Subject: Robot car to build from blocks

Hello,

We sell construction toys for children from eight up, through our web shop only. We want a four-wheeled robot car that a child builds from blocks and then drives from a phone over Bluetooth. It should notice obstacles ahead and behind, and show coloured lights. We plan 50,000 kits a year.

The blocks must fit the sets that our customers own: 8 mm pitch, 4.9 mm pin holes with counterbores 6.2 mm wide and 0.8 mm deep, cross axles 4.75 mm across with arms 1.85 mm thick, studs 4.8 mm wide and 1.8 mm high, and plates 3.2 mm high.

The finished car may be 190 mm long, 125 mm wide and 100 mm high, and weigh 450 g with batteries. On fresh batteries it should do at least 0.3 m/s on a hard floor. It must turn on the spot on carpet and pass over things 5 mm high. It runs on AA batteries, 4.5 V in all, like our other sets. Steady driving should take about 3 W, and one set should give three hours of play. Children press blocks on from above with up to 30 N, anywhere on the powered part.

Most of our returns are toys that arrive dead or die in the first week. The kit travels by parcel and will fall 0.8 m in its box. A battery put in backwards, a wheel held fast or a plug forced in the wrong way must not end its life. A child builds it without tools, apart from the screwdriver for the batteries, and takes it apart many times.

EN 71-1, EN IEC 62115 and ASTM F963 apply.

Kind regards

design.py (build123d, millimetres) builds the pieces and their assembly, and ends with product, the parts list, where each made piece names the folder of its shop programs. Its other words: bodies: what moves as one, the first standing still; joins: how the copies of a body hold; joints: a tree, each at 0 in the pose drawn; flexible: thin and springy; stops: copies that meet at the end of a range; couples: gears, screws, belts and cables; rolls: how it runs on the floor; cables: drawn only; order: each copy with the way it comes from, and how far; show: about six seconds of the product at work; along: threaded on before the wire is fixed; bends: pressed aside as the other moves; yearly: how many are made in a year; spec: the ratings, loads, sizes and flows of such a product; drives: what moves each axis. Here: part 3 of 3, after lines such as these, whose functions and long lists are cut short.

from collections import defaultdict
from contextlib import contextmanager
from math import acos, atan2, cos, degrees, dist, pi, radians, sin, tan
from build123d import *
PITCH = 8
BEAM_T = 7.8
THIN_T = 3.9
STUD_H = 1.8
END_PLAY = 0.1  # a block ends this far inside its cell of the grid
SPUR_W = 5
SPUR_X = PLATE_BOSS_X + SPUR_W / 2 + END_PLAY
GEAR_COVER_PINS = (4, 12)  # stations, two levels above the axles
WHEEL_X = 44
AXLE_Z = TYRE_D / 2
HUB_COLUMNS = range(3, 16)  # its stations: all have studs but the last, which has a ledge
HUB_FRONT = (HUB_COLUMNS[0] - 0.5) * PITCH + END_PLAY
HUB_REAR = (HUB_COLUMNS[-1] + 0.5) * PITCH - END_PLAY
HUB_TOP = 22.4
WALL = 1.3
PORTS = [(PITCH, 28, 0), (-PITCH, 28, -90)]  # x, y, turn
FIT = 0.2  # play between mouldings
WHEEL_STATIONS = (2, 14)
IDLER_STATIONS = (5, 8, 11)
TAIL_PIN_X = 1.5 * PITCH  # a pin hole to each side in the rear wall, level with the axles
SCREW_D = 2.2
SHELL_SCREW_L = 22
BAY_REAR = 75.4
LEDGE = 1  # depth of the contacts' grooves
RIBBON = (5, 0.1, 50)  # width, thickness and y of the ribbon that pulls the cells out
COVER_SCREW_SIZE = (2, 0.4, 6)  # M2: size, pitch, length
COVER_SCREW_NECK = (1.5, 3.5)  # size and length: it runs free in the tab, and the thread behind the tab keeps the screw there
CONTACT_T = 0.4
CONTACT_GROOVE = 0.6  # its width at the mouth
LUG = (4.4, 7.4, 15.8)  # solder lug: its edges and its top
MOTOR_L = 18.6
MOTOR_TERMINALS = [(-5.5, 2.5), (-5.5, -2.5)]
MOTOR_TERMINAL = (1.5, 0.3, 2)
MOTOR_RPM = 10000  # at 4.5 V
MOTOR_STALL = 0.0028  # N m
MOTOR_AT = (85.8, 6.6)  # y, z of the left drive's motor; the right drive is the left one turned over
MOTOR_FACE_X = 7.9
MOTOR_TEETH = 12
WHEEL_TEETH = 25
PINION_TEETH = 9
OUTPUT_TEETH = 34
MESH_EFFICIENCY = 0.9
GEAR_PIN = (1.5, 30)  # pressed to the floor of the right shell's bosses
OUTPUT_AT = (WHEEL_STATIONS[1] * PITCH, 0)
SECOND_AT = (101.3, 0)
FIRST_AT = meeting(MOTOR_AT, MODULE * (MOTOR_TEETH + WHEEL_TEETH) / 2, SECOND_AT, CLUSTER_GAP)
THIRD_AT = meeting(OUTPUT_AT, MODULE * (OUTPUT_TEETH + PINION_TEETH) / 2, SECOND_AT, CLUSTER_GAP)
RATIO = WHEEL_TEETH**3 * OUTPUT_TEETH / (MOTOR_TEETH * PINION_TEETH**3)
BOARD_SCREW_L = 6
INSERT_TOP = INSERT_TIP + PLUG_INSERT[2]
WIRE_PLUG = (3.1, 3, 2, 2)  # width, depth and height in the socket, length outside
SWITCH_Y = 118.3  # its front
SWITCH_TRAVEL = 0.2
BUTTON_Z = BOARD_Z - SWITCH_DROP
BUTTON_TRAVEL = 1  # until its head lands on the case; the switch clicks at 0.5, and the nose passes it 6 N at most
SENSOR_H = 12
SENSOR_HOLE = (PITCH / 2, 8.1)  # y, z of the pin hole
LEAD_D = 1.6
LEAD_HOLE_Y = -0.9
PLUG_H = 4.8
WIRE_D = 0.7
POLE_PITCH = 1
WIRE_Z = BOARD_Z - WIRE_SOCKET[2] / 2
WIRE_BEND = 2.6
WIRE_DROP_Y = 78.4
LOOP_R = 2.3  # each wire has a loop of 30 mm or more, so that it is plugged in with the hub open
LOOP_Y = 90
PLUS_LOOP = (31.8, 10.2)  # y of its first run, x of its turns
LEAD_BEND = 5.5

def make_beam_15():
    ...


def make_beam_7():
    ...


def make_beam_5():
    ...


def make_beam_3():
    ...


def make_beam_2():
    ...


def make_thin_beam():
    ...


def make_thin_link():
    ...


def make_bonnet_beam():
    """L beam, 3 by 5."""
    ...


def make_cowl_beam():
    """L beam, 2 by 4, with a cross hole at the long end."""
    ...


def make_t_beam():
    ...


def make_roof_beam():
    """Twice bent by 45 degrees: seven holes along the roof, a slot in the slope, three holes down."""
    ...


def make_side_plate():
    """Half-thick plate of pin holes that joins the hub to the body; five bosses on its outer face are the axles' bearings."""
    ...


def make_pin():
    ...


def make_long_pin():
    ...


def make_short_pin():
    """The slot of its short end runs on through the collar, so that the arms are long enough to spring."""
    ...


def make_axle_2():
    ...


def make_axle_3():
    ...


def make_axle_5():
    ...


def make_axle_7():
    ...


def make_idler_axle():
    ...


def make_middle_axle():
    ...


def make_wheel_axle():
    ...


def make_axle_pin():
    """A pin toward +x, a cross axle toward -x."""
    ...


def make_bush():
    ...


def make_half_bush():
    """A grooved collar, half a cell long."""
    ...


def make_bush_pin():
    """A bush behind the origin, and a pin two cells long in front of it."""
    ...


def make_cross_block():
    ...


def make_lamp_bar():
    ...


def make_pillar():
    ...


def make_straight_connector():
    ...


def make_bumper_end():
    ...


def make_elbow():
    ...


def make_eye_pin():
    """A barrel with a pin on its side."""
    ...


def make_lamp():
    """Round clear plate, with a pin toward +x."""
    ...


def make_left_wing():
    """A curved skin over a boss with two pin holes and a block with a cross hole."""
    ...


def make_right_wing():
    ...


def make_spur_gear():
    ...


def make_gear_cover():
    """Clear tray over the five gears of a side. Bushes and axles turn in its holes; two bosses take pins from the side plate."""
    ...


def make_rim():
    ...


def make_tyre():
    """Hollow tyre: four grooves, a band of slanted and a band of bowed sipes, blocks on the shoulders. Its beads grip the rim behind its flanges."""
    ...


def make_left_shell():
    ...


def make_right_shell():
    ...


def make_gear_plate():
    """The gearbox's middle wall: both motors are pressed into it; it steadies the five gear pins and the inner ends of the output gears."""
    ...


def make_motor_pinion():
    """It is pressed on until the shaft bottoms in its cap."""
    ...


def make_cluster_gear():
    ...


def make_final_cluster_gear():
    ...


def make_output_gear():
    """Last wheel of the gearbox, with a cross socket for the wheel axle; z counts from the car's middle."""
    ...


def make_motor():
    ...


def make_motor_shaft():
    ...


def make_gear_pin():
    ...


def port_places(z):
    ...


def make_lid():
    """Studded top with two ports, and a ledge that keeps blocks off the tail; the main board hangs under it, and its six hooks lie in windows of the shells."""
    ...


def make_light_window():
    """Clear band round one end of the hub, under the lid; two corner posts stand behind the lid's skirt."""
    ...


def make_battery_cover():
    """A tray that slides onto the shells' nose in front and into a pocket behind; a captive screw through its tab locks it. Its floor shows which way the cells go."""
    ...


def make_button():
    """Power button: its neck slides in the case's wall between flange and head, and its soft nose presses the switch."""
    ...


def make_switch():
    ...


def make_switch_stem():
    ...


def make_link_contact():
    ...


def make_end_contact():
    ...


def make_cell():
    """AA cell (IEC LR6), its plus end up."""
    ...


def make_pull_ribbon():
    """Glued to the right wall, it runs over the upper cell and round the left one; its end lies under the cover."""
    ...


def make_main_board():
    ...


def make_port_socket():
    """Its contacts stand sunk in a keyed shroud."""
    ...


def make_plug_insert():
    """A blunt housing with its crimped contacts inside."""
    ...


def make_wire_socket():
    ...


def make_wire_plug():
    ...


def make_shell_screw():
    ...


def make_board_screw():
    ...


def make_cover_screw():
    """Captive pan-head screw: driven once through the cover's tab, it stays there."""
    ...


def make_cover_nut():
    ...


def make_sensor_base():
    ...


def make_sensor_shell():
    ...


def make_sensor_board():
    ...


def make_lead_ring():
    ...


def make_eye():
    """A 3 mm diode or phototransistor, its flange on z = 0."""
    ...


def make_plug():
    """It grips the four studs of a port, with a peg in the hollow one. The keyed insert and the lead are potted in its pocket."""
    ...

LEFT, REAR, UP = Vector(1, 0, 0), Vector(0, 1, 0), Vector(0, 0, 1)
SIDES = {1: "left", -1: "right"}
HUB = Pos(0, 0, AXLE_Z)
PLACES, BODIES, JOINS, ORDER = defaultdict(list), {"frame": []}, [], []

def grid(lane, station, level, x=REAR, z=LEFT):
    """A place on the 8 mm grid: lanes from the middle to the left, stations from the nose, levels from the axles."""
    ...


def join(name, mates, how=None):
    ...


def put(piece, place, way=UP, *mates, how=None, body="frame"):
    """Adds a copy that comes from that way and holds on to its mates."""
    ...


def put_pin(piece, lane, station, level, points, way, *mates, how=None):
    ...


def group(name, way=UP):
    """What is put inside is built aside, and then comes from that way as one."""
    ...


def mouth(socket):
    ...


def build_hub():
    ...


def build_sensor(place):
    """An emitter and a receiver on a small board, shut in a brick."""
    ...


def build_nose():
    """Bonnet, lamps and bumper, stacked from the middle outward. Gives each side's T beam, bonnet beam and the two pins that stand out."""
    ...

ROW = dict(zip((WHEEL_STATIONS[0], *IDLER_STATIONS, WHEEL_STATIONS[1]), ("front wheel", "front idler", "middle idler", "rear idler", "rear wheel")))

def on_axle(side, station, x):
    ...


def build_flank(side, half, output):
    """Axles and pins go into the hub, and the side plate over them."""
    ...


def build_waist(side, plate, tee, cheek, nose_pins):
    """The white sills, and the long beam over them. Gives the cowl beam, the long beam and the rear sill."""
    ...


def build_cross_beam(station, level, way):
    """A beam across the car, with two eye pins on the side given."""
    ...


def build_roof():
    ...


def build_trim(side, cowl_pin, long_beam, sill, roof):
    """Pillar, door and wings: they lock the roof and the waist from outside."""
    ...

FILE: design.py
def build_running_gear(side, plate, axles):
    """Five gears in a row under a clear cover, and a wheel at each end. Gives the gears and the tyres by station."""
    out, gears, tyres = LEFT * side, {}, {}

    def collar(piece, station, x):
        put(piece, on_axle(side, station, x) * Rot(0, -90, 0), out, axles[station], body=f"{SIDES[side]} {ROW[station]}")

    face = SPUR_X + SPUR_W / 2 + END_PLAY
    for station, name in ROW.items():
        gears[station] = put("Spur gear", on_axle(side, station, SPUR_X), out, axles[station], body=f"{SIDES[side]} {name}")
    collar("Half bush", IDLER_STATIONS[1], face + THIN_T / 2)
    for station in WHEEL_STATIONS:
        collar("Bush", station, face + BEAM_T / 2)
    pins = [put_pin("Tan pin", 2.5 * side, station, 2, out, out, plate) for station in GEAR_COVER_PINS]
    put("Gear cover", grid(3 * side, WHEEL_STATIONS[::side][0], 0, REAR * side, out), out, *pins)
    for station in WHEEL_STATIONS:
        body, place = f"{SIDES[side]} {ROW[station]}", on_axle(side, station, WHEEL_X) * Rot(0, 0, 90 - 90 * side)
        with group(body, out):
            rim = put("Rim", place, out, axles[station], body=body)
            tyres[station] = put("Tyre", place, out, rim, how="snap", body=body)
    return gears, tyres


FRONT_SENSOR = HUB * Pos(0, WHEEL_STATIONS[0] * PITCH - SENSOR_HOLE[0], PITCH - SENSOR_HOLE[1])
TAIL_STATION = HUB_COLUMNS[-1] + 1
REAR_SENSOR = HUB * Location((0, TAIL_STATION * PITCH + SENSOR_HOLE[0], -SENSOR_HOLE[1]), 180)  # behind the hub, with nothing of the car before its eyes


def build_car():
    """The hub as the factory builds it, then the car as its owner does. Gives what the gears and wheels are called."""
    halves, trains, lid, sockets = build_hub()
    for place, socket in zip(port_places(HUB_TOP), sockets):
        with group(f"plug of {socket}"):
            plug = put("Plug", HUB * place, UP, lid)
            insert = put("Plug insert", HUB * place, -UP, plug, how="glue")
        join(insert, [socket])
    with group("rear sensor", REAR):
        sensor, _ = build_sensor(REAR_SENSOR)
        for side in SIDES:
            out = LEFT * side
            put("Eye pin", grid(side * TAIL_PIN_X / PITCH, TAIL_STATION, 0, -REAR), out, put_pin("Pin", side, TAIL_STATION, 0, LEFT, out, sensor), halves[side])
    flanks, bearing_pins = {1: build_flank(1, halves[1], trains[1][0])}, {}
    with group("front sensor", -LEFT):
        sensor, _ = build_sensor(FRONT_SENSOR)
        for side in SIDES:  # two pins hold each front axle's inner bearing to the side plate
            out = LEFT * side
            long_pin = put_pin("Long pin", side, 2, 1, out, out, sensor)
            block = put("Beam 3", grid(1.5 * side, 2, 0, UP), out, long_pin)
            bearing_pins[side] = [long_pin, put_pin("Short pin", 2 * side, 2, 2, -out, out, block)]
    with group("nose", -LEFT):
        nose = build_nose()
    flanks[-1] = build_flank(-1, halves[-1], trains[-1][0])
    for side in SIDES:
        join(flanks[side][0], bearing_pins[side])
    waists = {side: build_waist(side, flanks[side][0], *nose[side]) for side in SIDES}
    with group("dash"):
        eyes = build_cross_beam(5, 5, 1)
    cowl_pins = {side: put_pin("Long pin", 2.5 * side, 6, 5, -LEFT * side, LEFT * side, waists[side][0], eyes[side]) for side in SIDES}
    with group("roof"):
        roofs = build_roof()
    for side in SIDES:
        build_trim(side, cowl_pins[side], *waists[side][1:], roofs[side])
    return trains, {side: build_running_gear(side, *flanks[side]) for side in SIDES}


TRAINS, RUNNING_GEAR = build_car()


def copies(name, piece):
    return [place * piece for place in PLACES[name]]


if __name__ == "__main__":
    short_pin, axle_pin = make_short_pin(), make_axle_pin()
    assembly = Compound(children=[
        *copies("Beam 15", make_beam_15()),  # Beam 15
        *copies("Beam 7", make_beam_7()),  # Beam 7
        *copies("Beam 5", make_beam_5()),  # Beam 5
        *copies("Beam 3", make_beam_3()),  # Beam 3
        *copies("Beam 2", make_beam_2()),  # Beam 2
        *copies("Thin beam", make_thin_beam()),  # Thin beam
        *copies("Thin link", make_thin_link()),  # Thin link
        *copies("Bonnet beam", make_bonnet_beam()),  # Bonnet beam
        *copies("Cowl beam", make_cowl_beam()),  # Cowl beam
        *copies("T beam", make_t_beam()),  # T beam
        *copies("Roof beam", make_roof_beam()),  # Roof beam
        *copies("Side plate", make_side_plate()),  # Side plate
        *copies("Pin", make_pin()),  # Pin
        *copies("Long pin", make_long_pin()),  # Long pin
        *copies("Short pin", short_pin),  # Short pin
        *copies("Tan pin", short_pin),  # Tan pin
        *copies("Axle pin", axle_pin),  # Axle pin
        *copies("Grey axle pin", axle_pin),  # Grey axle pin
        *copies("Bush pin", make_bush_pin()),  # Bush pin
        *copies("Eye pin", make_eye_pin()),  # Eye pin
        *copies("Axle 2", make_axle_2()),  # Axle 2
        *copies("Axle 3", make_axle_3()),  # Axle 3
        *copies("Axle 5", make_axle_5()),  # Axle 5
        *copies("Axle 7", make_axle_7()),  # Axle 7
        *copies("Idler axle", make_idler_axle()),  # Idler axle
        *copies("Middle axle", make_middle_axle()),  # Middle axle
        *copies("Wheel axle", make_wheel_axle()),  # Wheel axle
        *copies("Bush", make_bush()),  # Bush
        *copies("Half bush", make_half_bush()),  # Half bush
        *copies("Cross block", make_cross_block()),  # Cross block
        *copies("Lamp bar", make_lamp_bar()),  # Lamp bar
        *copies("Pillar", make_pillar()),  # Pillar
        *copies("Straight connector", make_straight_connector()),  # Straight connector
        *copies("Bumper end", make_bumper_end()),  # Bumper end
        *copies("Elbow", make_elbow()),  # Elbow
        *copies("Lamp", make_lamp()),  # Lamp
        *copies("Left-hand wing", make_left_wing()),  # Left-hand wing
        *copies("Right-hand wing", make_right_wing()),  # Right-hand wing
        *copies("Spur gear", make_spur_gear()),  # Spur gear
        *copies("Gear cover", make_gear_cover()),  # Gear cover
        *copies("Rim", make_rim()),  # Rim
        *copies("Tyre", make_tyre()),  # Tyre
        *copies("Left shell", make_left_shell()),  # Left shell
        *copies("Right shell", make_right_shell()),  # Right shell
        *copies("Lid", make_lid()),  # Lid
        *copies("Battery cover", make_battery_cover()),  # Battery cover
        *copies("Light window", make_light_window()),  # Light window
        *copies("Button", make_button()),  # Button
        *copies("Gear plate", make_gear_plate()),  # Gear plate
        *copies("Motor pinion", make_motor_pinion()),  # Motor pinion
        *copies("Cluster gear", make_cluster_gear()),  # Cluster gear
        *copies("Final cluster gear", make_final_cluster_gear()),  # Final cluster gear
        *copies("Output gear", make_output_gear()),  # Output gear
        *copies("Link contact", make_link_contact()),  # Link contact
        *copies("End contact", make_end_contact()),  # End contact
        *copies("Main board", make_main_board()),  # Main board
        *copies("Sensor shell", make_sensor_shell()),  # Sensor shell
        *copies("Sensor base", make_sensor_base()),  # Sensor base
        *copies("Sensor board", make_sensor_board()),  # Sensor board
        *copies("Plug", make_plug()),  # Plug
        *copies("Motor", make_motor()),  # Motor
        *copies("Motor shaft", make_motor_shaft()),  # Motor shaft
        *copies("Gear pin", make_gear_pin()),  # Gear pin
        *copies("Cell", make_cell()),  # Cell
        *copies("Switch", make_switch()),  # Switch
        *copies("Switch stem", make_switch_stem()),  # Switch stem
        *copies("Port socket", make_port_socket()),  # Port socket
        *copies("Plug insert", make_plug_insert()),  # Plug insert
        *copies("Lead ring", make_lead_ring()),  # Lead ring
        *copies("Wire socket", make_wire_socket()),  # Wire socket
        *copies("Wire plug", make_wire_plug()),  # Wire plug
        *copies("Emitter", make_eye()),  # Emitter
        *copies("Receiver", make_eye()),  # Receiver
        *copies("Shell screw", make_shell_screw()),  # Shell screw
        *copies("Board screw", make_board_screw()),  # Board screw
        *copies("Cover screw", make_cover_screw()),  # Cover screw
        *copies("Cover nut", make_cover_nut()),  # Cover nut
        *copies("Pull ribbon", make_pull_ribbon()),  # Pull ribbon
    ])


# ---------------------------------------------------------------- product

ORANGE, WHITE, GREY, MID_GREY = "#f58220 plastic", "#f4f4f2 plastic", "#b6b8ba plastic", "#77797c plastic"
DARK_GREY, BLACK, BLUE, RED, TAN = "#4a4b4e plastic", "#1c1c1e plastic", "#1747b5 plastic", "#c4161c plastic", "#e6dcae plastic"
CLEAR_RED, SMOKE = "#d00a10 plastic", "#50565a clear plastic"  # the red is transparent too
POM, STRIP = "acetal (POM)", "stainless spring steel 301"
MOTOR_NAME = f"small brushed DC motor 030, 4.5 V, {MOTOR_RPM} rpm, 0.9 A stalled, with knurled shaft end and suppression capacitor"
SWITCH_NAME = "tactile switch Alps SKRT, 4.5 x 3.4, side push, surface mount with two locating pegs, 1.6 N"
CONNECTOR_NAME = "JST SH wire-to-board connector, 2 poles, 1 A a pole"
STALL_TORQUE = round(MOTOR_STALL * RATIO * MESH_EFFICIENCY**4, 3)
GEARBOX = {"rear wheel": OUTPUT_AT, "third gear": THIRD_AT, "second gear": SECOND_AT, "first gear": FIRST_AT, "motor": MOTOR_AT}
STAGES = (OUTPUT_TEETH / PINION_TEETH, WHEEL_TEETH / PINION_TEETH, WHEEL_TEETH / PINION_TEETH, WHEEL_TEETH / MOTOR_TEETH)


def made(folder, material, finish, **more):
    return {"folder": folder, "material": material, "finish": finish, **more}

def bought(name, material, finish, grams):
    return {"bought": name, "material": material, "finish": finish, "grams": grams}


def hinges(side):
    """Every shaft of one side; turning forward is positive."""
    centres = {**{name: (station * PITCH, 0) for station, name in ROW.items()}, **GEARBOX}
    return [{"name": f"{SIDES[side]} {name}", "type": "hinge", "on": "frame", "moves": f"{SIDES[side]} {name}", "at": [side * PITCH, y, AXLE_Z + side * z], "axis": LEFT}
            for name, (y, z) in centres.items()]


def meshes(side):
    """From the driven rear wheel back to the motor, and forward along the row."""
    hand, train, gears = SIDES[side], TRAINS[side], RUNNING_GEAR[side][0]
    inner, stations = list(GEARBOX), list(ROW)
    pairs = [(inner[k + 1], inner[k], -ratio, train[k + 1], train[k]) for k, ratio in enumerate(STAGES)]
    pairs += [(ROW[a], ROW[b], -1, gears[a], gears[b]) for a, b in zip(stations, stations[1:])][::-1]
    return [{"follows": f"{hand} {follows}", "drive": f"{hand} {drive}", "ratio": ratio, "between": between} for follows, drive, ratio, *between in pairs]


def cable(d, finish, *points):
    """A cable through points (x, y, z, direction) on the hub."""
    return {"d": d, "finish": finish, "through": [["frame", [x, y, z + AXLE_Z], way] for x, y, z, way in points]}


def pole(socket, k):
    """Where the wire of one pole leaves its plug."""
    x, y, _ = (mouth(socket) * Pos(k * POLE_PITCH / 2, WIRE_PLUG[3])).position
    return x, y, WIRE_Z, Plane(mouth(socket)).y_dir


def rear_loop(centre, r):
    """A wire's slack over the motors: toward the tail, and back."""
    return [(centre - r, LOOP_Y - PITCH, WIRE_Z, REAR), (centre - r, LOOP_Y, WIRE_Z, REAR), (centre, LOOP_Y + abs(r), WIRE_Z, LEFT * (r / abs(r))), (centre + r, LOOP_Y, WIRE_Z, -REAR)]


def battery_wires():
    """Two wires from each end contact's lug share the current. The plus pair lies in an S on the bay's roof, one over the other; the minus pair loops over the motors."""
    wires, (run, turn), r = [], PLUS_LOOP, LOOP_R
    lug, face = sum(LUG[:2]) / 2, (CONTACT_GROOVE + CONTACT_T) / 2
    for k in (1, -1):
        z, spot = WIRE_Z + k * (WIRE_D + END_PLAY) / 2, lug + k * POLE_PITCH / 2
        slack = [(-turn / 3, run, z, -LEFT), (-turn, run, z, -LEFT), (-turn - r, run - r, z, -REAR), (-turn, run - 2 * r, z, LEFT),
                 (turn, run - 2 * r, z, LEFT), (turn + r, run - 3 * r, z, -REAR), (turn, run - 4 * r, z, -LEFT)]
        wires.append(cable(WIRE_D, "red plastic", pole("plus", k), *slack, (spot, HUB_FRONT + WALL + face + WIRE_D / 2, z, -LEFT)))
        wires.append(cable(WIRE_D, "black plastic", pole("minus", k), *rear_loop(0, -r - (1 + k) * POLE_PITCH / 2), (-spot, BAY_REAR - face + CONTACT_T, WIRE_Z, -REAR)))
    return wires


def motor_wires(side):
    """Past the contact's lug, a loop on the shelf, then down the bay's rear wall to the terminals at the motor's far end."""
    wires, (offset, spread), (_, thickness, length) = [], MOTOR_TERMINALS[0], MOTOR_TERMINAL
    tab = MOTOR_L - MOTOR_FACE_X + length / 2
    for k, colour in ((1, "red plastic"), (-1, "black plastic")):
        centre, x, z = -side * (tab - LOOP_R), -side * (tab + (1 - k) * WIRE_D), side * MOTOR_AT[1] + k * spread + thickness / 2
        start = pole(f"{SIDES[side]} motor", -side * k)
        way = [start, (start[0], BAY_REAR, WIRE_Z, REAR), *rear_loop(centre, x - centre), (x, WIRE_DROP_Y + WIRE_BEND, WIRE_Z, -REAR), (x, WIRE_DROP_Y, WIRE_Z - WIRE_BEND, -UP)]
        wires.append(cable(WIRE_D, colour, *way, (-side * tab, MOTOR_AT[0] + offset - MOTOR_TERMINAL[0] / 2, z, -UP)))
    return wires


def sensor_leads():
    """The front lead arches under the bonnet. The rear one rises beside the button, comes in over the tail and runs forward through the cabin, between two rows of studs."""
    def ends(place, port):
        x, y, z = (place * Pos(0, LEAD_HOLE_Y, 0)).position - UP * AXLE_Z
        start = [(x, y, z + SENSOR_HOLE[1], UP), (x, y, z + SENSOR_H, UP)]
        return start, [(*port[:2], HUB_TOP + PLUG_H, -UP), (*port[:2], HUB_TOP + INSERT_TOP, -UP)]

    r, floor, arch = LEAD_BEND, HUB_TOP + STUD_H + LEAD_D / 2 + FIT, HUB_TOP + PLUG_H + LEAD_BEND + LEDGE
    start, end = ends(FRONT_SENSOR, PORTS[1])
    a, b = Vector(*start[0][:2], HUB_TOP + PLUG_H), Vector(*end[0][:3])
    front = [*start, (*a, UP), (*((a + b) / 2 + UP * (r + LEDGE)), (b - a).normalized()), *end]
    start, end = ends(REAR_SENSOR, PORTS[0])
    (x, port, _), y = PORTS[0], start[0][1]
    rear = [*start, (x, y, floor - r, UP), (x, y - r, floor, -REAR), (x, port + 5 * r, floor, -REAR), (x, port + r + LEDGE, arch, -REAR), *end]
    return [cable(LEAD_D, "black rubber", *points) for points in (front, rear)]


product = {
    "name": "Block-built robot car",
    "yearly": 50000,
    "pieces": {
        "Beam 15": made("beam_15", "ABS", ORANGE),
        "Beam 7": made("beam_7", "ABS", WHITE),
        "Beam 5": made("beam_5", "ABS", WHITE),
        "Beam 3": made("beam_3", "ABS", WHITE),
        "Beam 2": made("beam_2", "ABS", WHITE),
        "Thin beam": made("thin_beam", "ABS", GREY),
        "Thin link": made("thin_link", "ABS", BLACK),
        "Bonnet beam": made("bonnet_beam", "ABS", ORANGE),
        "Cowl beam": made("cowl_beam", "ABS", ORANGE),
        "T beam": made("t_beam", "ABS", ORANGE),
        "Roof beam": made("roof_beam", "ABS", ORANGE),
        "Side plate": made("side_plate", "ABS", MID_GREY),
        "Pin": made("pin", POM, BLACK),
        "Long pin": made("long_pin", POM, BLUE),
        "Short pin": made("short_pin", POM, GREY),
        "Tan pin": made("short_pin", POM, TAN),
        "Axle pin": made("axle_pin", POM, BLUE),
        "Grey axle pin": made("axle_pin", POM, GREY),
        "Bush pin": made("bush_pin", POM, RED),
        "Eye pin": made("eye_pin", POM, GREY),
        "Axle 2": made("axle_2", POM, BLACK),
        "Axle 3": made("axle_3", POM, GREY),
        "Axle 5": made("axle_5", POM, GREY),
        "Axle 7": made("axle_7", POM, GREY),
        "Idler axle": made("idler_axle", POM, GREY),
        "Middle axle": made("middle_axle", POM, TAN),
        "Wheel axle": made("wheel_axle", POM, TAN),
        "Bush": made("bush", "ABS", GREY),
        "Half bush": made("half_bush", "ABS", GREY),
        "Cross block": made("cross_block", "ABS", GREY),
        "Lamp bar": made("lamp_bar", "ABS", GREY),
        "Pillar": made("pillar", "ABS", ORANGE),
        "Straight connector": made("straight_connector", "ABS", WHITE),
        "Bumper end": made("bumper_end", "ABS", WHITE),
        "Elbow": made("elbow", "ABS", WHITE),
        "Lamp": made("lamp", "PC", CLEAR_RED),
        "Left-hand wing": made("left_wing", "ABS", ORANGE),
        "Right-hand wing": made("right_wing", "ABS", ORANGE),
        "Spur gear": made("spur_gear", POM, DARK_GREY),
        "Gear cover": made("gear_cover", "PC", "clear"),
        "Rim": made("rim", "ABS", GREY),
        "Tyre": made("tyre", "TPE", "black rubber"),
        "Left shell": made("left_shell", "ABS", GREY),
        "Right shell": made("right_shell", "ABS", GREY),
        "Lid": made("lid", "ABS", WHITE),
        "Battery cover": made("battery_cover", "ABS", GREY),
        "Light window": made("light_window", "PC", SMOKE),
        "Button": made("button", "TPE", "dark grey rubber"),
        "Gear plate": made("gear_plate", "PBT-GF30", BLACK),  # it keeps its grip on hot motors
        "Motor pinion": made("motor_pinion", POM, WHITE),
        "Cluster gear": made("cluster_gear", POM, WHITE),
        "Final cluster gear": made("final_cluster_gear", POM, WHITE),
        "Output gear": made("output_gear", POM, WHITE),
        "Link contact": made("link_contact", STRIP, "nickel", flexible=True),
        "End contact": made("end_contact", STRIP, "nickel", flexible=True),
        "Main board": made("main_board", "FR4", "green plastic"),
        "Sensor shell": made("sensor_shell", "ABS", GREY),
        "Sensor base": made("sensor_base", "ABS", GREY),
        "Sensor board": made("sensor_board", "FR4", "green plastic"),
        "Plug": made("plug", "ABS", GREY),
        "Motor": bought(MOTOR_NAME, "steel", "zinc steel", 10.7),
        "Motor shaft": bought(MOTOR_NAME, "steel", "steel", 0.3),
        "Gear pin": {"bought": f"ISO2338 {GEAR_PIN[0]}x{GEAR_PIN[1]}"},
        "Cell": {"bought": "CELL AA", "grams": 23},
        "Switch": bought(SWITCH_NAME, "pa6", "black plastic", 0.1),
        "Switch stem": bought(SWITCH_NAME, "pom", "black plastic", 0.01),
        "Port socket": bought("JST SH shrouded socket BM04B-SRSS-TB, 4 poles, top entry, surface mount", "pa6", "white plastic", 0.1),
        "Plug insert": bought("JST SH keyed housing SHR-04V-S with four crimp contacts", "pa6", "white plastic", 0.06),
        "Wire socket": bought(CONNECTOR_NAME, "pa6", "white plastic", 0.06),
        "Wire plug": bought(CONNECTOR_NAME, "pa6", "white plastic", 0.04),
        "Lead ring": bought(f"stop ring moulded on a {LEAD_D} mm four-core lead", "pvc", "black plastic", 0.01),
        "Emitter": bought("infrared emitting diode 3 mm, 940 nm, 20 mA", "acrylic", "clear", 0.1),
        "Receiver": bought("phototransistor 3 mm, 940 nm", "acrylic", "black plastic", 0.1),
        "Shell screw": {"bought": f"TAPPING {SCREW_D}x{SHELL_SCREW_L}"},
        "Board screw": {"bought": f"TAPPING {SCREW_D}x{BOARD_SCREW_L}"},
        "Cover screw": {**bought("captive pan-head screw M2 x 6 with a 1.5 neck, cross recess", "steel", "zinc steel", 0.2),
                        "threads": [{"male": True, "d": COVER_SCREW_SIZE[0], "pitch": COVER_SCREW_SIZE[1], "from": [0, 0, -COVER_SCREW_NECK[1]], "to": [0, 0, -COVER_SCREW_SIZE[2]]}]},
        "Cover nut": {"bought": "ISO4032 M2"},
        "Pull ribbon": {**bought(f"woven polyester ribbon, {RIBBON[0]} mm wide", "fabric", RED, 0.03), "flexible": True},
    },
    "bodies": BODIES,
    "joins": JOINS,
    "joints": [
        *hinges(1), *hinges(-1),
        *[{"name": name, "type": "slide", "on": "frame", "moves": name, "at": [0, y, AXLE_Z + BUTTON_Z], "axis": -REAR, "range": [0, travel]}
          for name, y, travel in (("button", HUB_REAR, BUTTON_TRAVEL), ("switch", SWITCH_Y, SWITCH_TRAVEL))],
    ],
    "bends": [["Button-1", "Switch stem-1"], ["Button-1", "Switch-1"]],
    "stops": [{"joint": "button", "at": BUTTON_TRAVEL, "between": ["Button-1", "Right shell-1"]},
              {"joint": "switch", "at": SWITCH_TRAVEL, "between": ["Switch stem-1", "Switch-1"]}],  # its other stop is inside it
    "couples": meshes(1) + meshes(-1),
    "drives": [{"joint": f"{hand} rear wheel", "by": [f"Motor-{k}", f"Motor shaft-{k}"], "rated": round(STALL_TORQUE / 3, 3), "peak": STALL_TORQUE, "speed": round(6 * MOTOR_RPM / RATIO)}
               for k, hand in enumerate(SIDES.values(), 1)],
    "rolls": {"along": -REAR, "wheels": [[f"{hand} {ROW[station]}", tyre] for side, hand in SIDES.items() for station, tyre in RUNNING_GEAR[side][1].items()]},
    "order": ORDER,
    # Rail VBAT: three AA cells, 4.5 V, 2 A at most, through a resettable fuse (1.1 A held) and a MOSFET against reversed cells.
    # It feeds both bridges of the DRV8833 (2.7 to 10.8 V, 1.5 A each), the regulator and, through a second MOSFET, the four LEDs.
    # Rail 3V3: MCP1700, 3.3 V, 250 mA. It feeds the radio module and the two ports.
    # Left and right motor, 0.9 A stalled: bridges B and A, each by a red and a black wire from its own JST SH socket.
    # Each bridge has a 0.22 ohm shunt that limits it to 0.9 A and that the module reads: 75 mV at rated torque, 155 mV stalled.
    # A motor is switched off after one second at 85% of its stall current, at the cells' present voltage, after half a minute over 0.45 A,
    # or when its r.m.s. current over five minutes passes 0.39 A; it then rests for five minutes.
    # Front and rear infrared sensor, 20 mA: a four-core lead each (3V3, ground, emitter, signal) to the two front ports; a MOSFET at each port pulses the emitter.
    # Button: an input of the module, which cuts the LEDs' supply and puts the bridges to sleep, so that both drives stop. There is no brake, encoder or fan.
    "cables": [*battery_wires(), *motor_wires(1), *motor_wires(-1), *sensor_leads()],
    "spec": {"grams": 390, "size": [164, 110, 90], "volts": 4.5, "watts": 3, "run_hours": 3,
             "loads": [*[{"joint": f"{hand} rear wheel", "newton_metres": STALL_TORQUE} for hand in SIDES.values()], {"on": "Lid-1", "newtons": 30, "way": -UP}]},
    "show": [
        {"move": {"button": BUTTON_TRAVEL, "switch": SWITCH_TRAVEL}, "seconds": 0.3},
        {"move": {"button": 0, "switch": 0}, "light": True, "seconds": 0.3},
        {"move": {"roll": 280}, "seconds": 2},
        {"move": {"roll": -140}, "seconds": 2.4},
        {"move": {"roll": 0}, "seconds": 1},
    ],
}
